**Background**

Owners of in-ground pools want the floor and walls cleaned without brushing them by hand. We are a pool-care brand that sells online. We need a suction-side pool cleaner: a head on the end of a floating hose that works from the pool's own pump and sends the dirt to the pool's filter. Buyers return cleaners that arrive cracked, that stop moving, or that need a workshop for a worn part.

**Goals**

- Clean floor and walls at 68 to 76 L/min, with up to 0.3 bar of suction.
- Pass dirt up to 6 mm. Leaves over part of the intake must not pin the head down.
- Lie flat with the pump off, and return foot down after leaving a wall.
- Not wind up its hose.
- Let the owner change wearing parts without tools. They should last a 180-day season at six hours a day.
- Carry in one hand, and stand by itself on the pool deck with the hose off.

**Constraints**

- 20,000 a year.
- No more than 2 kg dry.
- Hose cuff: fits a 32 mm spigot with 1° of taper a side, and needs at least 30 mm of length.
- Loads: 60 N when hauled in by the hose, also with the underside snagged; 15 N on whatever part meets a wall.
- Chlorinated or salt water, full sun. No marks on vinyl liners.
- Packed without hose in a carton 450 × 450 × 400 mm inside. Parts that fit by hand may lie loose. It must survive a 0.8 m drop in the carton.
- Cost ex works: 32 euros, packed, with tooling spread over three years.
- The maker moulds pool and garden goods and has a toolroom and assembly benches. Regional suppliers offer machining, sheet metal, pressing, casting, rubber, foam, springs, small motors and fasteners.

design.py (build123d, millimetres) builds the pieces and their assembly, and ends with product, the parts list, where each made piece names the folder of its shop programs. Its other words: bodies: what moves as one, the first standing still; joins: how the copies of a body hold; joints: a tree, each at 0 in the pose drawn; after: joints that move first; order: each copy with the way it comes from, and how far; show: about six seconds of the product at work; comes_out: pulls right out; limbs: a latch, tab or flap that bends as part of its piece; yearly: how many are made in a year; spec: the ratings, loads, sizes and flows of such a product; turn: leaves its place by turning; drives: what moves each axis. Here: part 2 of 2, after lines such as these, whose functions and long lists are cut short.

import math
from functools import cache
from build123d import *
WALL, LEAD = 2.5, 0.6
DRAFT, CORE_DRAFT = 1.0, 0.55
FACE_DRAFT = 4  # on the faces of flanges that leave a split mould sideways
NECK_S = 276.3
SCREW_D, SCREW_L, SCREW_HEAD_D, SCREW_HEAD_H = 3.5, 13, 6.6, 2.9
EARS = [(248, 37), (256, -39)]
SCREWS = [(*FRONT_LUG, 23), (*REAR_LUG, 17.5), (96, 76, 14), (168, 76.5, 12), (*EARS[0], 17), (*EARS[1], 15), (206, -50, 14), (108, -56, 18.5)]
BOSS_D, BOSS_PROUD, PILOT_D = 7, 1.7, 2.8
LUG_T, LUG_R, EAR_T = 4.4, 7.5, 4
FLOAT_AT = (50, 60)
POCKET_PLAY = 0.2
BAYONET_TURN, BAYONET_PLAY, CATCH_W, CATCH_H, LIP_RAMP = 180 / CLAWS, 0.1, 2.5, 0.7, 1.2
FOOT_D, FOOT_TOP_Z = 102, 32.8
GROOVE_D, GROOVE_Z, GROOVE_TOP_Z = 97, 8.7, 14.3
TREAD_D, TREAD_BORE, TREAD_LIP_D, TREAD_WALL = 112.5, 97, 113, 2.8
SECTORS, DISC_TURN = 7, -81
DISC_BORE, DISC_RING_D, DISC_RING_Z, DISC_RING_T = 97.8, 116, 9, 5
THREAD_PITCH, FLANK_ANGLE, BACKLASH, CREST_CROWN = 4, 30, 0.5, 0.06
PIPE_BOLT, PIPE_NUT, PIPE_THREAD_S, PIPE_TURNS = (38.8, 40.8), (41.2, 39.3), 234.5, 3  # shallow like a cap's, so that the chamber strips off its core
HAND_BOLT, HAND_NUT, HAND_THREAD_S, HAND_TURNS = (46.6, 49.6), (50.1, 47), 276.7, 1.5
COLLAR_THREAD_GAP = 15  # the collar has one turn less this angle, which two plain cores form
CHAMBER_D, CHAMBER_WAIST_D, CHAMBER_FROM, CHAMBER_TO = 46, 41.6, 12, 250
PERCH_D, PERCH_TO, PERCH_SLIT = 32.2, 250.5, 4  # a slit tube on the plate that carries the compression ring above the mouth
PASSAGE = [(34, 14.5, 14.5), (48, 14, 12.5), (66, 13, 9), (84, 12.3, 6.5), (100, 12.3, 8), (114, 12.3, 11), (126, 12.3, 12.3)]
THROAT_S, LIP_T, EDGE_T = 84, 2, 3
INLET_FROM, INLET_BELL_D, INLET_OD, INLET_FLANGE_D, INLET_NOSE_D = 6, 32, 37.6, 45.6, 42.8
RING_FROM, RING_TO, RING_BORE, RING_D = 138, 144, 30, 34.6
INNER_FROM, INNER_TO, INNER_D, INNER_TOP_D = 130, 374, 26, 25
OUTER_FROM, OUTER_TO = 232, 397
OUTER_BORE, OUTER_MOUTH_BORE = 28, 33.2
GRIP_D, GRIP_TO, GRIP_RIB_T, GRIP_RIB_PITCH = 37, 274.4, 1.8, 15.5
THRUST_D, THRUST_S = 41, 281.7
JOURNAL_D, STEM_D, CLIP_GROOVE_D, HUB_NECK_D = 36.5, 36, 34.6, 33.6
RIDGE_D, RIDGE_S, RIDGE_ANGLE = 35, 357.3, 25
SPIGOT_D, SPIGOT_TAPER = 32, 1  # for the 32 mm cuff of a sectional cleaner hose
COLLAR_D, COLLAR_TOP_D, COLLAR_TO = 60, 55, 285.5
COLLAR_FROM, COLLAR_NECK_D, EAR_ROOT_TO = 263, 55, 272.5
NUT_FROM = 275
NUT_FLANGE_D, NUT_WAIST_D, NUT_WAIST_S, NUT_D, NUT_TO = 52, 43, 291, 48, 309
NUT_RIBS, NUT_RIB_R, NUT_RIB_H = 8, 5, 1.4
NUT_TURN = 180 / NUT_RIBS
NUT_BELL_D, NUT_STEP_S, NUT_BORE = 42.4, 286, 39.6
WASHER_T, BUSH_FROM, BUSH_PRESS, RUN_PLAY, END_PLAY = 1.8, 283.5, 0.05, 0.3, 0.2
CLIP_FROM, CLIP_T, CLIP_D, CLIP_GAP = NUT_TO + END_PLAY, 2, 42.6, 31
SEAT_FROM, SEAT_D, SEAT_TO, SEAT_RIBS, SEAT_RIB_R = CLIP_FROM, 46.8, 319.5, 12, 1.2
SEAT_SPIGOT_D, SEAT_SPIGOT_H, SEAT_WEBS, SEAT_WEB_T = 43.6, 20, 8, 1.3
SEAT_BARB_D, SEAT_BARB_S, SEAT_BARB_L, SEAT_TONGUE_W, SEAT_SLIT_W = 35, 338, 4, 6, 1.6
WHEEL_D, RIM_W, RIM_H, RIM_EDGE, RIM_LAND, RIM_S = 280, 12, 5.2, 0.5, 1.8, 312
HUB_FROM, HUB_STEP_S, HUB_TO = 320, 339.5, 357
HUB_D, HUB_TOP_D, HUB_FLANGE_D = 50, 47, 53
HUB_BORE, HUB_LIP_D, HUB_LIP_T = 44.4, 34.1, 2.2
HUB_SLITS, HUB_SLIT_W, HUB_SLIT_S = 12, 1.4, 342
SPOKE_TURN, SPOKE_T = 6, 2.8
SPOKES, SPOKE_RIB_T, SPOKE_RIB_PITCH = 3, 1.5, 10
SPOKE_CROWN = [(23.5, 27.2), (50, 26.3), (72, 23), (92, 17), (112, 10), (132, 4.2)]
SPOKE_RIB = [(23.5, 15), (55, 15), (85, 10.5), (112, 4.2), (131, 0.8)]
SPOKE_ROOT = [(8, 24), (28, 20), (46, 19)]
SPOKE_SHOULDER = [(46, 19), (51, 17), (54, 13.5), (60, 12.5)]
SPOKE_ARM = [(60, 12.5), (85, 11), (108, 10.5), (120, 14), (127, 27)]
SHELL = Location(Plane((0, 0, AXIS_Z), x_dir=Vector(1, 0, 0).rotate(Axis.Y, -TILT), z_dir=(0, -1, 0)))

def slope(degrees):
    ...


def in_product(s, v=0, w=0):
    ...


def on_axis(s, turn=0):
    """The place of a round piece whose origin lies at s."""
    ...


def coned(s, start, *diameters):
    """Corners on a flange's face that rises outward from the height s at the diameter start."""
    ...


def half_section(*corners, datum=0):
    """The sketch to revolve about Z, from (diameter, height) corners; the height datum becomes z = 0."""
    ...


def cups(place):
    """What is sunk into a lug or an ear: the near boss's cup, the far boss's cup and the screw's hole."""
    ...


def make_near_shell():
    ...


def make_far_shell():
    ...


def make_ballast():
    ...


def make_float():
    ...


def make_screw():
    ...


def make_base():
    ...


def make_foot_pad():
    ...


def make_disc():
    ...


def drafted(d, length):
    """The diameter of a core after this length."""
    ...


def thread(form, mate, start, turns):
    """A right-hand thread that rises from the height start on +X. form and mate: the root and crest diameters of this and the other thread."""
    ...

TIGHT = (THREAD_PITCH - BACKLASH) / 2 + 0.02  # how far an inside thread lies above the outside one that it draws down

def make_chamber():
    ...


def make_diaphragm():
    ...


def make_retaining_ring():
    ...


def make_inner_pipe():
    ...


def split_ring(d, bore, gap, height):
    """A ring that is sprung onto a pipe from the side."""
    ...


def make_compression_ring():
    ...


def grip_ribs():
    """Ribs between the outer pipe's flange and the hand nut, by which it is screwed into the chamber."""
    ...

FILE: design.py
def make_outer_pipe():
    root, clip_to, barb_to = PIPE_BOLT[0], CLIP_FROM + CLIP_T + END_PLAY / 2, SEAT_BARB_S + END_PLAY
    spigot_root = SPIGOT_D + 2 * (OUTER_TO - RIDGE_S - 5) * slope(SPIGOT_TAPER)
    rise = (THRUST_D - JOURNAL_D) / 2 * slope(FACE_DRAFT)
    mouth = [(OUTER_MOUTH_BORE, OUTER_FROM + 2 * LEAD), (OUTER_MOUTH_BORE + 2 * LEAD, OUTER_FROM), (root - 2 * LEAD, OUTER_FROM), (root, OUTER_FROM + LEAD)]
    flanges = [*coned(CHAMBER_TO, CHAMBER_D, root, CHAMBER_D), (CHAMBER_D, CHAMBER_TO + WALL - 2 * rise), (GRIP_D, CHAMBER_TO + WALL),
               *coned(THRUST_S - WALL, GRIP_D, GRIP_D, THRUST_D), (THRUST_D, THRUST_S - rise)]
    # the journal tapers with the draft of the bushing's bore; above it are the grooves for the C-ring and for the seat's barbs
    journal = [(JOURNAL_D, THRUST_S), (drafted(JOURNAL_D, CLIP_FROM - THRUST_S), CLIP_FROM), (CLIP_GROOVE_D, CLIP_FROM), (CLIP_GROOVE_D, clip_to), (STEM_D, clip_to),
               (STEM_D, SEAT_BARB_S - SEAT_BARB_L - 1), (CLIP_GROOVE_D, SEAT_BARB_S - 1), (CLIP_GROOVE_D, barb_to), (STEM_D, barb_to), (STEM_D, barb_to + 2)]
    # the ridge's underside is a shallow ramp, so that the deflector pulls off by hand
    ridge = [(HUB_NECK_D, barb_to + 7), *((d, RIDGE_S + (d - HUB_LIP_D) / 2 / slope(RIDGE_ANGLE)) for d in (HUB_NECK_D, RIDGE_D)), (RIDGE_D, RIDGE_S + 1.8)]
    spigot = [(spigot_root, RIDGE_S + 5), (SPIGOT_D, OUTER_TO - LEAD), (SPIGOT_D - LEAD, OUTER_TO)]
    with BuildPart() as pipe:
        revolve(half_section(*mouth, *flanges, *journal, *ridge, *spigot, (OUTER_BORE, OUTER_TO), datum=OUTER_FROM), Axis.Z)
        add(thread(PIPE_BOLT, PIPE_NUT, PIPE_THREAD_S - OUTER_FROM, PIPE_TURNS))
        add(grip_ribs())
    return pipe.part


# ---------------------------------------------------------------- swivel and deflector

IN_COLLAR = on_axis(COLLAR_FROM).inverse() * SHELL
COLLAR_THREAD_TURN = NUT_TURN + COLLAR_THREAD_GAP / 2
COLLAR_THREAD_Z = HAND_THREAD_S + TIGHT + THREAD_PITCH * COLLAR_THREAD_GAP / 720 - COLLAR_FROM


def collar_ear(s, v):
    """A web in the seam's plane from the collar's neck to one of the shell's screws."""
    root = math.copysign(COLLAR_NECK_D / 2 - 1, v)
    with BuildPart() as ear:
        with BuildSketch():
            with BuildLine():
                CenterArc((s, v), LUG_R, 0, 360)
                Line((COLLAR_FROM, root), (EAR_ROOT_TO, root))
            make_hull()
        extrude(amount=EAR_T / 2, both=True)
        add(cups((s, v)), mode=Mode.SUBTRACT)
    return ear.part.moved(IN_COLLAR)


def collar_bore():
    root = HAND_NUT[0]
    return [(root + 0.2 + LEAD, COLLAR_TO), (root + 0.2, COLLAR_TO - LEAD), (root, COLLAR_FROM + COLLAR_THREAD_Z + THREAD_PITCH / 2),
            (root + 0.4, COLLAR_FROM)]


def make_collar():
    shoulder = NECK_S + POCKET_PLAY / 2
    with BuildPart() as collar:
        revolve(half_section(*coned(COLLAR_FROM, collar_bore()[-1][0], COLLAR_NECK_D), *coned(shoulder, COLLAR_NECK_D, COLLAR_NECK_D, COLLAR_D), (COLLAR_D, shoulder + 1.5),
                             (COLLAR_TOP_D + 1, COLLAR_TO - 1), (COLLAR_TOP_D - LEAD, COLLAR_TO), *collar_bore(), datum=COLLAR_FROM), Axis.Z)
        with Locations(Rot(0, 0, COLLAR_THREAD_TURN)):
            add(thread(HAND_NUT, HAND_BOLT, COLLAR_THREAD_Z, 1 - COLLAR_THREAD_GAP / 360))
        add([collar_ear(*place) for place in EARS])
    return collar.part


def make_hand_nut():
    flange_top, root = COLLAR_TO + 2.2, HAND_BOLT[0]
    flange = [*coned(COLLAR_TO, HAND_NUT[0] + 0.2 + LEAD, root, NUT_FLANGE_D), (NUT_FLANGE_D, flange_top - LEAD), (NUT_FLANGE_D - 2, flange_top)]
    grip = [(NUT_WAIST_D + 2, NUT_WAIST_S - 2), (NUT_WAIST_D, NUT_WAIST_S + 1), (NUT_D, NUT_TO - 3), (NUT_D, NUT_TO - 0.4), (NUT_D - 0.8, NUT_TO)]
    bore = [(drafted(NUT_BORE, NUT_TO - NUT_STEP_S), NUT_TO), (NUT_BORE, NUT_STEP_S + LEAD), (NUT_BORE + LEAD, NUT_STEP_S), (NUT_BELL_D, NUT_STEP_S)]
    with BuildPart() as nut:
        revolve(half_section((NUT_BELL_D + 0.25, NUT_FROM), (root - LEAD, NUT_FROM), (root, NUT_FROM + LEAD / 2), *flange, *grip, *bore, datum=NUT_FROM), Axis.Z)
        add(thread(HAND_BOLT, HAND_NUT, HAND_THREAD_S - NUT_FROM, HAND_TURNS))
        # finger ribs that run out into the cone
        with BuildSketch(Plane.XY.offset(flange_top - 1 - NUT_FROM)):
            with PolarLocations(NUT_WAIST_D / 2 + NUT_RIB_H - NUT_RIB_R, NUT_RIBS):
                Circle(NUT_RIB_R)
            Circle(NUT_BORE / 2 + 1, mode=Mode.SUBTRACT)
        extrude(amount=NUT_TO - flange_top - 4)
    return nut.part


def make_bushing():
    """Both its faces have the draft of what they meet, so that it sits tight in the nut and bears on the journal over its whole length."""
    top, d = NUT_TO - END_PLAY, NUT_BORE + BUSH_PRESS
    bore = [(drafted(JOURNAL_D + RUN_PLAY, s - THRUST_S), s) for s in (top, BUSH_FROM + LEAD)]
    with BuildPart() as bush:
        revolve(half_section((JOURNAL_D + RUN_PLAY + LEAD, BUSH_FROM), (NUT_BELL_D - 0.4, BUSH_FROM), (NUT_BELL_D - 0.5, NUT_STEP_S), (d, NUT_STEP_S),
                             (drafted(d, top - LEAD - NUT_STEP_S), top - LEAD), (d - 1, top), *bore, datum=BUSH_FROM), Axis.Z)
    return bush.part


def make_slip_washer():
    """Its underside has the cone of the pipe's thrust flange, so that it bears over its whole width."""
    bore, d = JOURNAL_D + 2 * RUN_PLAY, THRUST_D + 2 * RUN_PLAY
    with BuildPart() as washer:
        revolve(half_section(*((across, -z) for across, z in coned(0, JOURNAL_D, bore, d)), (d, WASHER_T), (bore, WASHER_T)), Axis.Z)
    return washer.part


def make_c_ring():
    return split_ring(CLIP_D, CLIP_GROOVE_D + 0.1, CLIP_GAP, CLIP_T)


def seat_bore():
    """The seat's bore, from the top of its webs down to its lead-in."""
    web, bore = SEAT_TO - WALL, STEM_D + 2 * RUN_PLAY
    return [(drafted(bore, SEAT_BARB_S - web - LEAD), SEAT_BARB_S), (bore, web + LEAD), (bore + LEAD, web)]


def make_deflector_seat():
    """A sleeve that snaps onto the pipe at any angle, stands on the C-ring and keeps it shut, and carries the deflector's hub."""
    web, top, skirt = SEAT_TO - WALL, SEAT_TO + SEAT_SPIGOT_H, CLIP_D + 0.5
    spigot = [(SEAT_SPIGOT_D, SEAT_TO), (SEAT_SPIGOT_D - 0.4, top - LEAD), (SEAT_SPIGOT_D - 1.2, top), (SEAT_SPIGOT_D - 3.6, top), (SEAT_SPIGOT_D - 4, SEAT_TO)]
    with BuildPart() as seat:
        revolve(half_section((skirt, SEAT_FROM + LEAD), (skirt + LEAD, SEAT_FROM), (SEAT_D + 0.4, SEAT_FROM), (SEAT_D, SEAT_TO), *spigot, (STEM_D, SEAT_TO),
                             (STEM_D, web), (skirt - 0.15, web), datum=SEAT_FROM), Axis.Z)
        # webs in the spigot that guide it, and webs in the skirt that stand on the C-ring
        with BuildSketch(Plane.XY.offset(SEAT_TO - SEAT_FROM)), PolarLocations(STEM_D / 2 - LEAD, SEAT_WEBS):
            Rectangle(WALL + LEAD, SEAT_WEB_T, align=(Align.MIN, Align.CENTER))
        extrude(amount=SEAT_BARB_S - SEAT_TO, taper=CORE_DRAFT)
        with BuildSketch(Plane.XY.offset(CLIP_T)), PolarLocations(STEM_D / 2 + RUN_PLAY + LEAD, SEAT_WEBS):
            Rectangle((skirt - STEM_D) / 2 - RUN_PLAY, SEAT_WEB_T, align=(Align.MIN, Align.CENTER))
        extrude(amount=web + LEAD - SEAT_FROM - CLIP_T, taper=-CORE_DRAFT)
        revolve(half_section((0, SEAT_BARB_S), *seat_bore(), (0, web), datum=SEAT_FROM), Axis.Z, mode=Mode.SUBTRACT)
        # every second web has a barb and stands on a tongue, which the deflector's hub locks
        for k in range(SEAT_WEBS // 2):
            with BuildSketch(Plane.XZ.rotated((0, 0, k * 720 / SEAT_WEBS))), Locations((SEAT_BARB_D / 2, SEAT_BARB_S - SEAT_FROM)):
                Polygon((0, 0), (0, -LEAD), (1, -SEAT_BARB_L - 1), (1, 0), align=None)
            extrude(amount=SEAT_WEB_T / 2 - 0.2, both=True)
        with BuildSketch(Plane.XY.offset(SEAT_TO + 1 - SEAT_FROM)), PolarLocations(SEAT_SPIGOT_D / 2 - 1.5, SEAT_WEBS // 2):
            with GridLocations(0, SEAT_TONGUE_W + SEAT_SLIT_W, 1, 2):
                Rectangle(2 * WALL, SEAT_SLIT_W)
        extrude(amount=SEAT_SPIGOT_H, taper=-DRAFT, mode=Mode.SUBTRACT)
        with BuildSketch():
            with PolarLocations(NUT_D / 2 + 0.1 - SEAT_RIB_R, SEAT_RIBS):
                Circle(SEAT_RIB_R)
        extrude(amount=SEAT_TO - SEAT_FROM, taper=DRAFT)
    return seat.part


def spoke():
    """A domed blade with a shoulder near the hub and a flare at the rim, and the two ribs below it."""
    height = HUB_STEP_S - RIM_S
    with BuildPart() as blade:
        with BuildSketch(Plane.XZ):
            with BuildLine():
                over, under = Spline(*SPOKE_CROWN), Spline(*((r, z - SPOKE_T) for r, z in SPOKE_CROWN))
                Line(over @ 0, under @ 0)
                Line(over @ 1, under @ 1)
            make_face()
        revolve(axis=Axis.Z)
        with BuildSketch():
            with BuildLine():
                root, arm = Spline(*SPOKE_ROOT), Spline(*SPOKE_ARM)
                Spline(*SPOKE_SHOULDER, tangents=(root % 1, arm % 0))
                Polyline(arm @ 1, (WHEEL_D / 2, SPOKE_ARM[-1][1]), (WHEEL_D / 2, 0))
                Line(root @ 0, (SPOKE_ROOT[0][0], 0))
                mirror(about=Plane.XZ)
            make_face()
        extrude(amount=height + 1, mode=Mode.INTERSECT)
    with BuildPart() as web:
        with BuildSketch(Plane.XZ):
            with BuildLine():
                over, under = Spline(*((r, z - SPOKE_T / 2) for r, z in SPOKE_CROWN)), Spline(*SPOKE_RIB)
                Line(over @ 0, under @ 0)
                Line(over @ 1, under @ 1)
            make_face()
        extrude(amount=SPOKE_RIB_PITCH, both=True)
        with BuildSketch(), GridLocations(0, SPOKE_RIB_PITCH, 1, 2):
            Rectangle(WHEEL_D, SPOKE_RIB_T)
        extrude(amount=height, taper=-CORE_DRAFT, mode=Mode.INTERSECT)
    return [blade.part, web.part]


def hub_bore():
    """The inside of the deflector's hub, from the fingers' lips down to its lead-in."""
    lip = HUB_TO - HUB_LIP_T
    return [(HUB_LIP_D, HUB_TO), (HUB_LIP_D, HUB_TO - 1), (HUB_LIP_D + 2.4, lip), (HUB_TOP_D - 3.8, lip),
            (HUB_BORE - 0.4, SEAT_TO + SEAT_SPIGOT_H + 2), (HUB_BORE, HUB_FROM + LEAD), (HUB_BORE + LEAD, HUB_FROM)]


def make_deflector():
    r, flange = WHEEL_D / 2, HUB_STEP_S - HUB_LIP_T
    outside = [(HUB_D, HUB_FROM), (HUB_D + 0.4, flange), (HUB_FLANGE_D, flange), (HUB_FLANGE_D, HUB_STEP_S - LEAD), (HUB_TOP_D + 1.4, HUB_STEP_S + 1),
               (HUB_TOP_D, HUB_TO - 0.8), (HUB_TOP_D - 1.6, HUB_TO)]
    with BuildPart() as wheel:
        revolve(half_section(*outside, *hub_bore(), datum=RIM_S), Axis.Z)
        # slits that make spring fingers of the hub's upper half
        with BuildSketch(Plane.XY.offset(HUB_SLIT_S - RIM_S)):
            with PolarLocations(HUB_D / 2 - 4, HUB_SLITS):
                Rectangle(12, HUB_SLIT_W)
        extrude(amount=HUB_TO - HUB_SLIT_S, taper=-DRAFT, mode=Mode.SUBTRACT)
        with BuildSketch(Plane.XZ):
            with BuildLine():
                edge = Polyline((r, RIM_EDGE + RIM_LAND), (r, RIM_EDGE), (r - RIM_EDGE, 0), (r - RIM_W + 0.3, 0), (r - RIM_W, RIM_H - SPOKE_T / 2), (r - RIM_W + 0.5, RIM_H))
                Spline(edge @ 1, edge @ 0, tangents=((1, 0), (0.4, -1)))
            make_face()
        revolve(axis=Axis.Z)
        with PolarLocations(0, SPOKES):
            add(spoke())
    return wheel.part


if __name__ == "__main__":
    screw = make_screw()
    assembly = Compound(children=[
        SHELL * make_near_shell(),  # Near shell-1
        SHELL * make_far_shell(),  # Far shell-1
        *[SHELL * Pos(s, v, -BOSS_PROUD - WALL) * Rot(180, 0, 0) * screw for s, v, _ in SCREWS],  # Screw
        Pos(0, 0, FOOT_TOP_Z) * make_ballast(),  # Ballast-1
        SHELL * Pos(*FLOAT_AT) * make_float(),  # Float-1
        Location() * make_base(),  # Base-1
        Location() * make_foot_pad(),  # Foot pad-1
        Rot(0, 0, DISC_TURN) * make_disc(),  # Disc-1
        on_axis(COLLAR_FROM) * make_collar(),  # Collar-1
        on_axis(NUT_FROM, NUT_TURN) * make_hand_nut(),  # Hand nut-1
        on_axis(BUSH_FROM) * make_bushing(),  # Bushing-1
        on_axis(THRUST_S) * make_slip_washer(),  # Slip washer-1
        on_axis(CLIP_FROM) * make_c_ring(),  # C-ring-1
        on_axis(CHAMBER_FROM) * make_chamber(),  # Chamber-1
        on_axis(INLET_FROM) * make_diaphragm(),  # Diaphragm-1
        on_axis(RING_FROM) * make_retaining_ring(),  # Retaining ring-1
        on_axis(INNER_FROM) * make_inner_pipe(),  # Inner pipe-1
        on_axis(PERCH_TO) * make_compression_ring(),  # Compression ring-1
        on_axis(OUTER_FROM) * make_outer_pipe(),  # Outer pipe-1
        on_axis(SEAT_FROM) * make_deflector_seat(),  # Deflector seat-1
        on_axis(RIM_S, SPOKE_TURN) * make_deflector(),  # Deflector-1
    ])

BLUE, WHITE = "#1b2a8a plastic", "#f1f1ee plastic"
ALONG_PIPE = list(in_product(1) - in_product(0))
DOWN_PIPE = [-c for c in ALONG_PIPE]
ACROSS_PIPE = list(in_product(0, 1) - in_product(0))
NUT_OFF, PIPE_OFF = 720, 1440  # degrees after which each thread is free
LIP_ROOT_S, LIP_ROOT_GAP = PASSAGE[1][0] - INLET_FROM, PASSAGE[1][2]
PINCH = 9  # degrees at a lip's root, which narrow the throat from 13 to 1.6


def made(name, material, finish, **more):
    return {name: {"folder": name.lower().replace(" ", "_").replace("-", "_"), "material": material, "finish": finish, **more}}


def screwed(degrees, travel):
    """The way in of what slides down the pipe's axis and is then screwed home."""
    return {"path": [[c * length for c in ALONG_PIPE] for length in (THREAD_PITCH * degrees / 360, travel)], "lead": THREAD_PITCH, "at": list(in_product(0))}


def lip(name, way):
    return {"name": name, "of": "Diaphragm-1", "box": [[-9, min(2 * way, 18 * way), LIP_ROOT_S], [9, max(2 * way, 18 * way), THROAT_S + 8 - INLET_FROM]],
            "at": [0, way * (LIP_ROOT_GAP + LIP_T / 2), LIP_ROOT_S], "axis": [way, 0, 0], "range": [0, PINCH]}


def pulse(step):
    return [{"move": {"near lip": shut * PINCH, "far lip": shut * PINCH, "disc": 15 * beat, "swivel": 20 * beat, "deflector": -50 * beat}, "seconds": 0.25}
            for shut, beat in ((1, 2 * step + 1), (0, 2 * step + 2))]


# Supply: the pool pump's suction, 68 to 76 L/min through the hose on the spigot. There is no motor, cable or board.
# Water: the disc's holes and the tread's slots, which pass 8 mm, or the foot's vents; socket, diaphragm, inner pipe, spigot.
# Drive: the chamber has the pressure of the inner pipe's top, by way of the gap between the pipes, the ring's gap, the slits and the ports.
# At about 70 L/min the throat lies 6 kPa below it and snaps shut; the suction jerks the head along the pipe, and the lips open again.
# While the water runs, about 15 N hold the foot and disc to the surface, and 50 N if leaves cover every vent.
# Under water the head weighs 3.5 N, 10 behind the foot's axis and 25 up, so it rests flat with the pump off; dry, its weight lies 4 inside the heel.
product = {
    "name": "Suction-side diaphragm pool cleaner",
    "yearly": 20000,
    "pieces": {
        **made("Near shell", "ASA", BLUE),
        **made("Far shell", "ASA", BLUE),
        "Screw": {"bought": f"TAPPING {SCREW_D}x{SCREW_L}", "material": "stainless steel 316", "finish": "stainless steel"},
        **made("Ballast", "stainless steel 316", "stainless steel"),
        **made("Float", "foam", "white foam"),  # closed-cell
        **made("Base", "ASA", BLUE),
        **made("Foot pad", "TPU", "#c4c5ca plastic"),  # a polyether grade, like the disc, which bears water
        **made("Disc", "TPU", "#12429e plastic"),
        **made("Collar", "ASA", BLUE),
        **made("Hand nut", "ASA", WHITE),
        **made("Bushing", "acetal (POM)", WHITE),
        **made("Slip washer", "acetal (POM)", WHITE),
        **made("C-ring", "acetal (POM)", WHITE),
        **made("Chamber", "PP", "#2a2523 plastic"),
        **made("Diaphragm", "silicone", "#e0c030 rubber"),  # 50 Shore A
        **made("Retaining ring", "acetal (POM)", WHITE),
        **made("Inner pipe", "ABS", WHITE),
        **made("Compression ring", "acetal (POM)", WHITE),
        **made("Outer pipe", "ASA", WHITE),
        **made("Deflector seat", "acetal (POM)", WHITE),
        **made("Deflector", "PP", BLUE),
    },
    # The washer, the C-ring and the seat are captive, and free to turn with either side
    "bodies": {
        "head": ["Near shell-1", "Far shell-1", "Base-1", "Ballast-1", "Foot pad-1", "Collar-1"],
        "disc": ["Disc-1"],
        "nut": ["Hand nut-1", "Bushing-1"],
        "pipe": ["Outer pipe-1", "Slip washer-1", "C-ring-1", "Deflector seat-1"],
        "cassette": ["Chamber-1", "Diaphragm-1", "Retaining ring-1", "Inner pipe-1", "Compression ring-1"],
        "deflector": ["Deflector-1"],
    },
    "joins": [
        ["Ballast-1", "Base-1", "glue"],  # bedded all round in polyurethane sealant, and shut in by the foot's flange
        ["Foot pad-1", "Base-1", "snap"],  # the bayonet's pips
        ["Bushing-1", "Hand nut-1", "press"],
        ["Diaphragm-1", "Chamber-1", "press"],  # by its two sealing ribs, up to its flange
        ["Inner pipe-1", "Diaphragm-1", "press"],  # barbed, under the retaining ring
        ["Retaining ring-1", "Diaphragm-1", "snap"],
        ["Compression ring-1", "Inner pipe-1", "snap"],  # kept shut by the outer pipe's bore; with that unscrewed, a thumb pushes it off
        ["C-ring-1", "Outer pipe-1", "snap"],
        ["Deflector seat-1", "Outer pipe-1", "snap"],
        ["Deflector-1", "Outer pipe-1", "snap"],  # it only holds the hub on, which turns freely and has 0.8 of end play
    ],
    "joints": [
        {"name": "disc", "type": "hinge", "on": "head", "moves": "disc", "at": [0, 0, DISC_RING_Z + DISC_RING_T / 2], "axis": [0, 0, 1]},
        # the two threads are hand tight on their flanges, and are undone only to change the diaphragm
        {"name": "nut thread", "type": "screw", "on": "head", "moves": "nut", "at": list(in_product(HAND_THREAD_S)), "axis": ALONG_PIPE,
         "pitch": THREAD_PITCH, "range": [0, NUT_OFF], "comes_out": True},
        {"name": "swivel", "type": "hinge", "on": "nut", "moves": "pipe", "at": list(in_product(NUT_WAIST_S)), "axis": ALONG_PIPE},
        {"name": "chamber thread", "type": "screw", "on": "pipe", "moves": "cassette", "at": list(in_product(PIPE_THREAD_S)), "axis": DOWN_PIPE,
         "pitch": THREAD_PITCH, "range": [0, PIPE_OFF], "comes_out": True, "after": {"nut thread": NUT_OFF}},
        {"name": "deflector", "type": "hinge", "on": "pipe", "moves": "deflector", "at": list(in_product(HUB_STEP_S)), "axis": ALONG_PIPE},
    ],
    "drives": [],  # no axis has a motor or a controller: the water works the diaphragm, and hose and walls turn the rest
    "limbs": [lip("near lip", -1), lip("far lip", 1)],
    # The disc is stretched over the tread pad by pad, and of the cassette only the nut turns as it goes home
    "order": [
        {"put": ["Near shell-1"]},
        {"put": ["Float-1"], "from": [0, 1, 0], "travel": 40},
        {"group": "base", "steps": [
            {"put": ["Base-1"]},
            {"put": ["Ballast-1"], "from": [0, 0, -1], "travel": 25}]},
        {"put": ["@base"], "from": [0, 1, -slope(DRAFT)], "travel": 120},
        {"put": ["Collar-1"], "from": [0, 1, 0], "travel": 45},
        {"put": ["Far shell-1"], "from": [0, 1, slope(DRAFT)], "travel": 90},
        {"put": [f"Screw-{k + 1}" for k in range(len(SCREWS))], "from": [0, 1, 0], "travel": 50},
        {"put": ["Foot pad-1"], "turn": {"at": [0, 0, 0], "axis": [0, 0, 1], "angle": -BAYONET_TURN}, "from": [0, 0, -1], "travel": 30},
        {"group": "valve", "steps": [
            {"put": ["Diaphragm-1"]},
            {"put": ["Retaining ring-1"], "from": ALONG_PIPE, "travel": 20},
            {"put": ["Inner pipe-1"], "from": ALONG_PIPE, "travel": 30}]},
        {"group": "nut", "steps": [
            {"put": ["Hand nut-1"]},
            {"put": ["Bushing-1"], "from": DOWN_PIPE, "travel": 40}]},
        {"group": "pipe", "steps": [
            {"put": ["Outer pipe-1"]},
            {"put": ["Slip washer-1"], "from": ALONG_PIPE, "travel": 125},
            {"put": ["@nut"], "from": ALONG_PIPE, "travel": 130},
            {"put": ["C-ring-1"], "from": ACROSS_PIPE, "travel": 45},
            {"put": ["Deflector seat-1"], "from": ALONG_PIPE, "travel": 95}]},
        {"group": "cassette", "steps": [
            {"put": ["Chamber-1"]},
            {"put": ["@valve"], "from": DOWN_PIPE, "travel": 380},
            {"put": ["Compression ring-1"], "from": ACROSS_PIPE, "travel": 40},
            {"put": ["@pipe"], **screwed(PIPE_OFF, 150)}]},
        {"put": ["@cassette"], **screwed(NUT_OFF, 290)},
        {"put": ["Disc-1"], "from": [0, 0, -1], "travel": 40},
        {"put": ["Deflector-1"], "from": ALONG_PIPE, "travel": 90},
    ],
    "show": [move for step in range(12) for move in pulse(step)],
    "spec": {
        "size": [520, 400, 350],
        "grams": 1600,
        "loads": [
            {"on": "Outer pipe-1", "newtons": 60, "way": ALONG_PIPE, "at": list(in_product(OUTER_TO - 10, SPIGOT_D / 2))},  # hauled in by its hose
            *({"on": "Deflector-1", "newtons": 15, "way": DOWN_PIPE, "at": list(in_product(RIM_S + RIM_H, side * (WHEEL_D / 2 - RIM_W)))}
              for side in (-1, 1)),  # against a wall, at a spoke and midway between two
            {"on": "Foot pad-1", "newtons": 60, "way": [0, 0, -1], "at": [0, TREAD_D / 2 - 2, GROOVE_Z]},  # the disc snagged during that haul
        ],
        # 0.3 bar below the pool's pressure, not above it
        "flows": [{"of": "water", "bar": 0.3, "in": list(in_product(INLET_FROM + 1)), "out": list(in_product(OUTER_TO - 3)), "bore": 12}],
    },
}
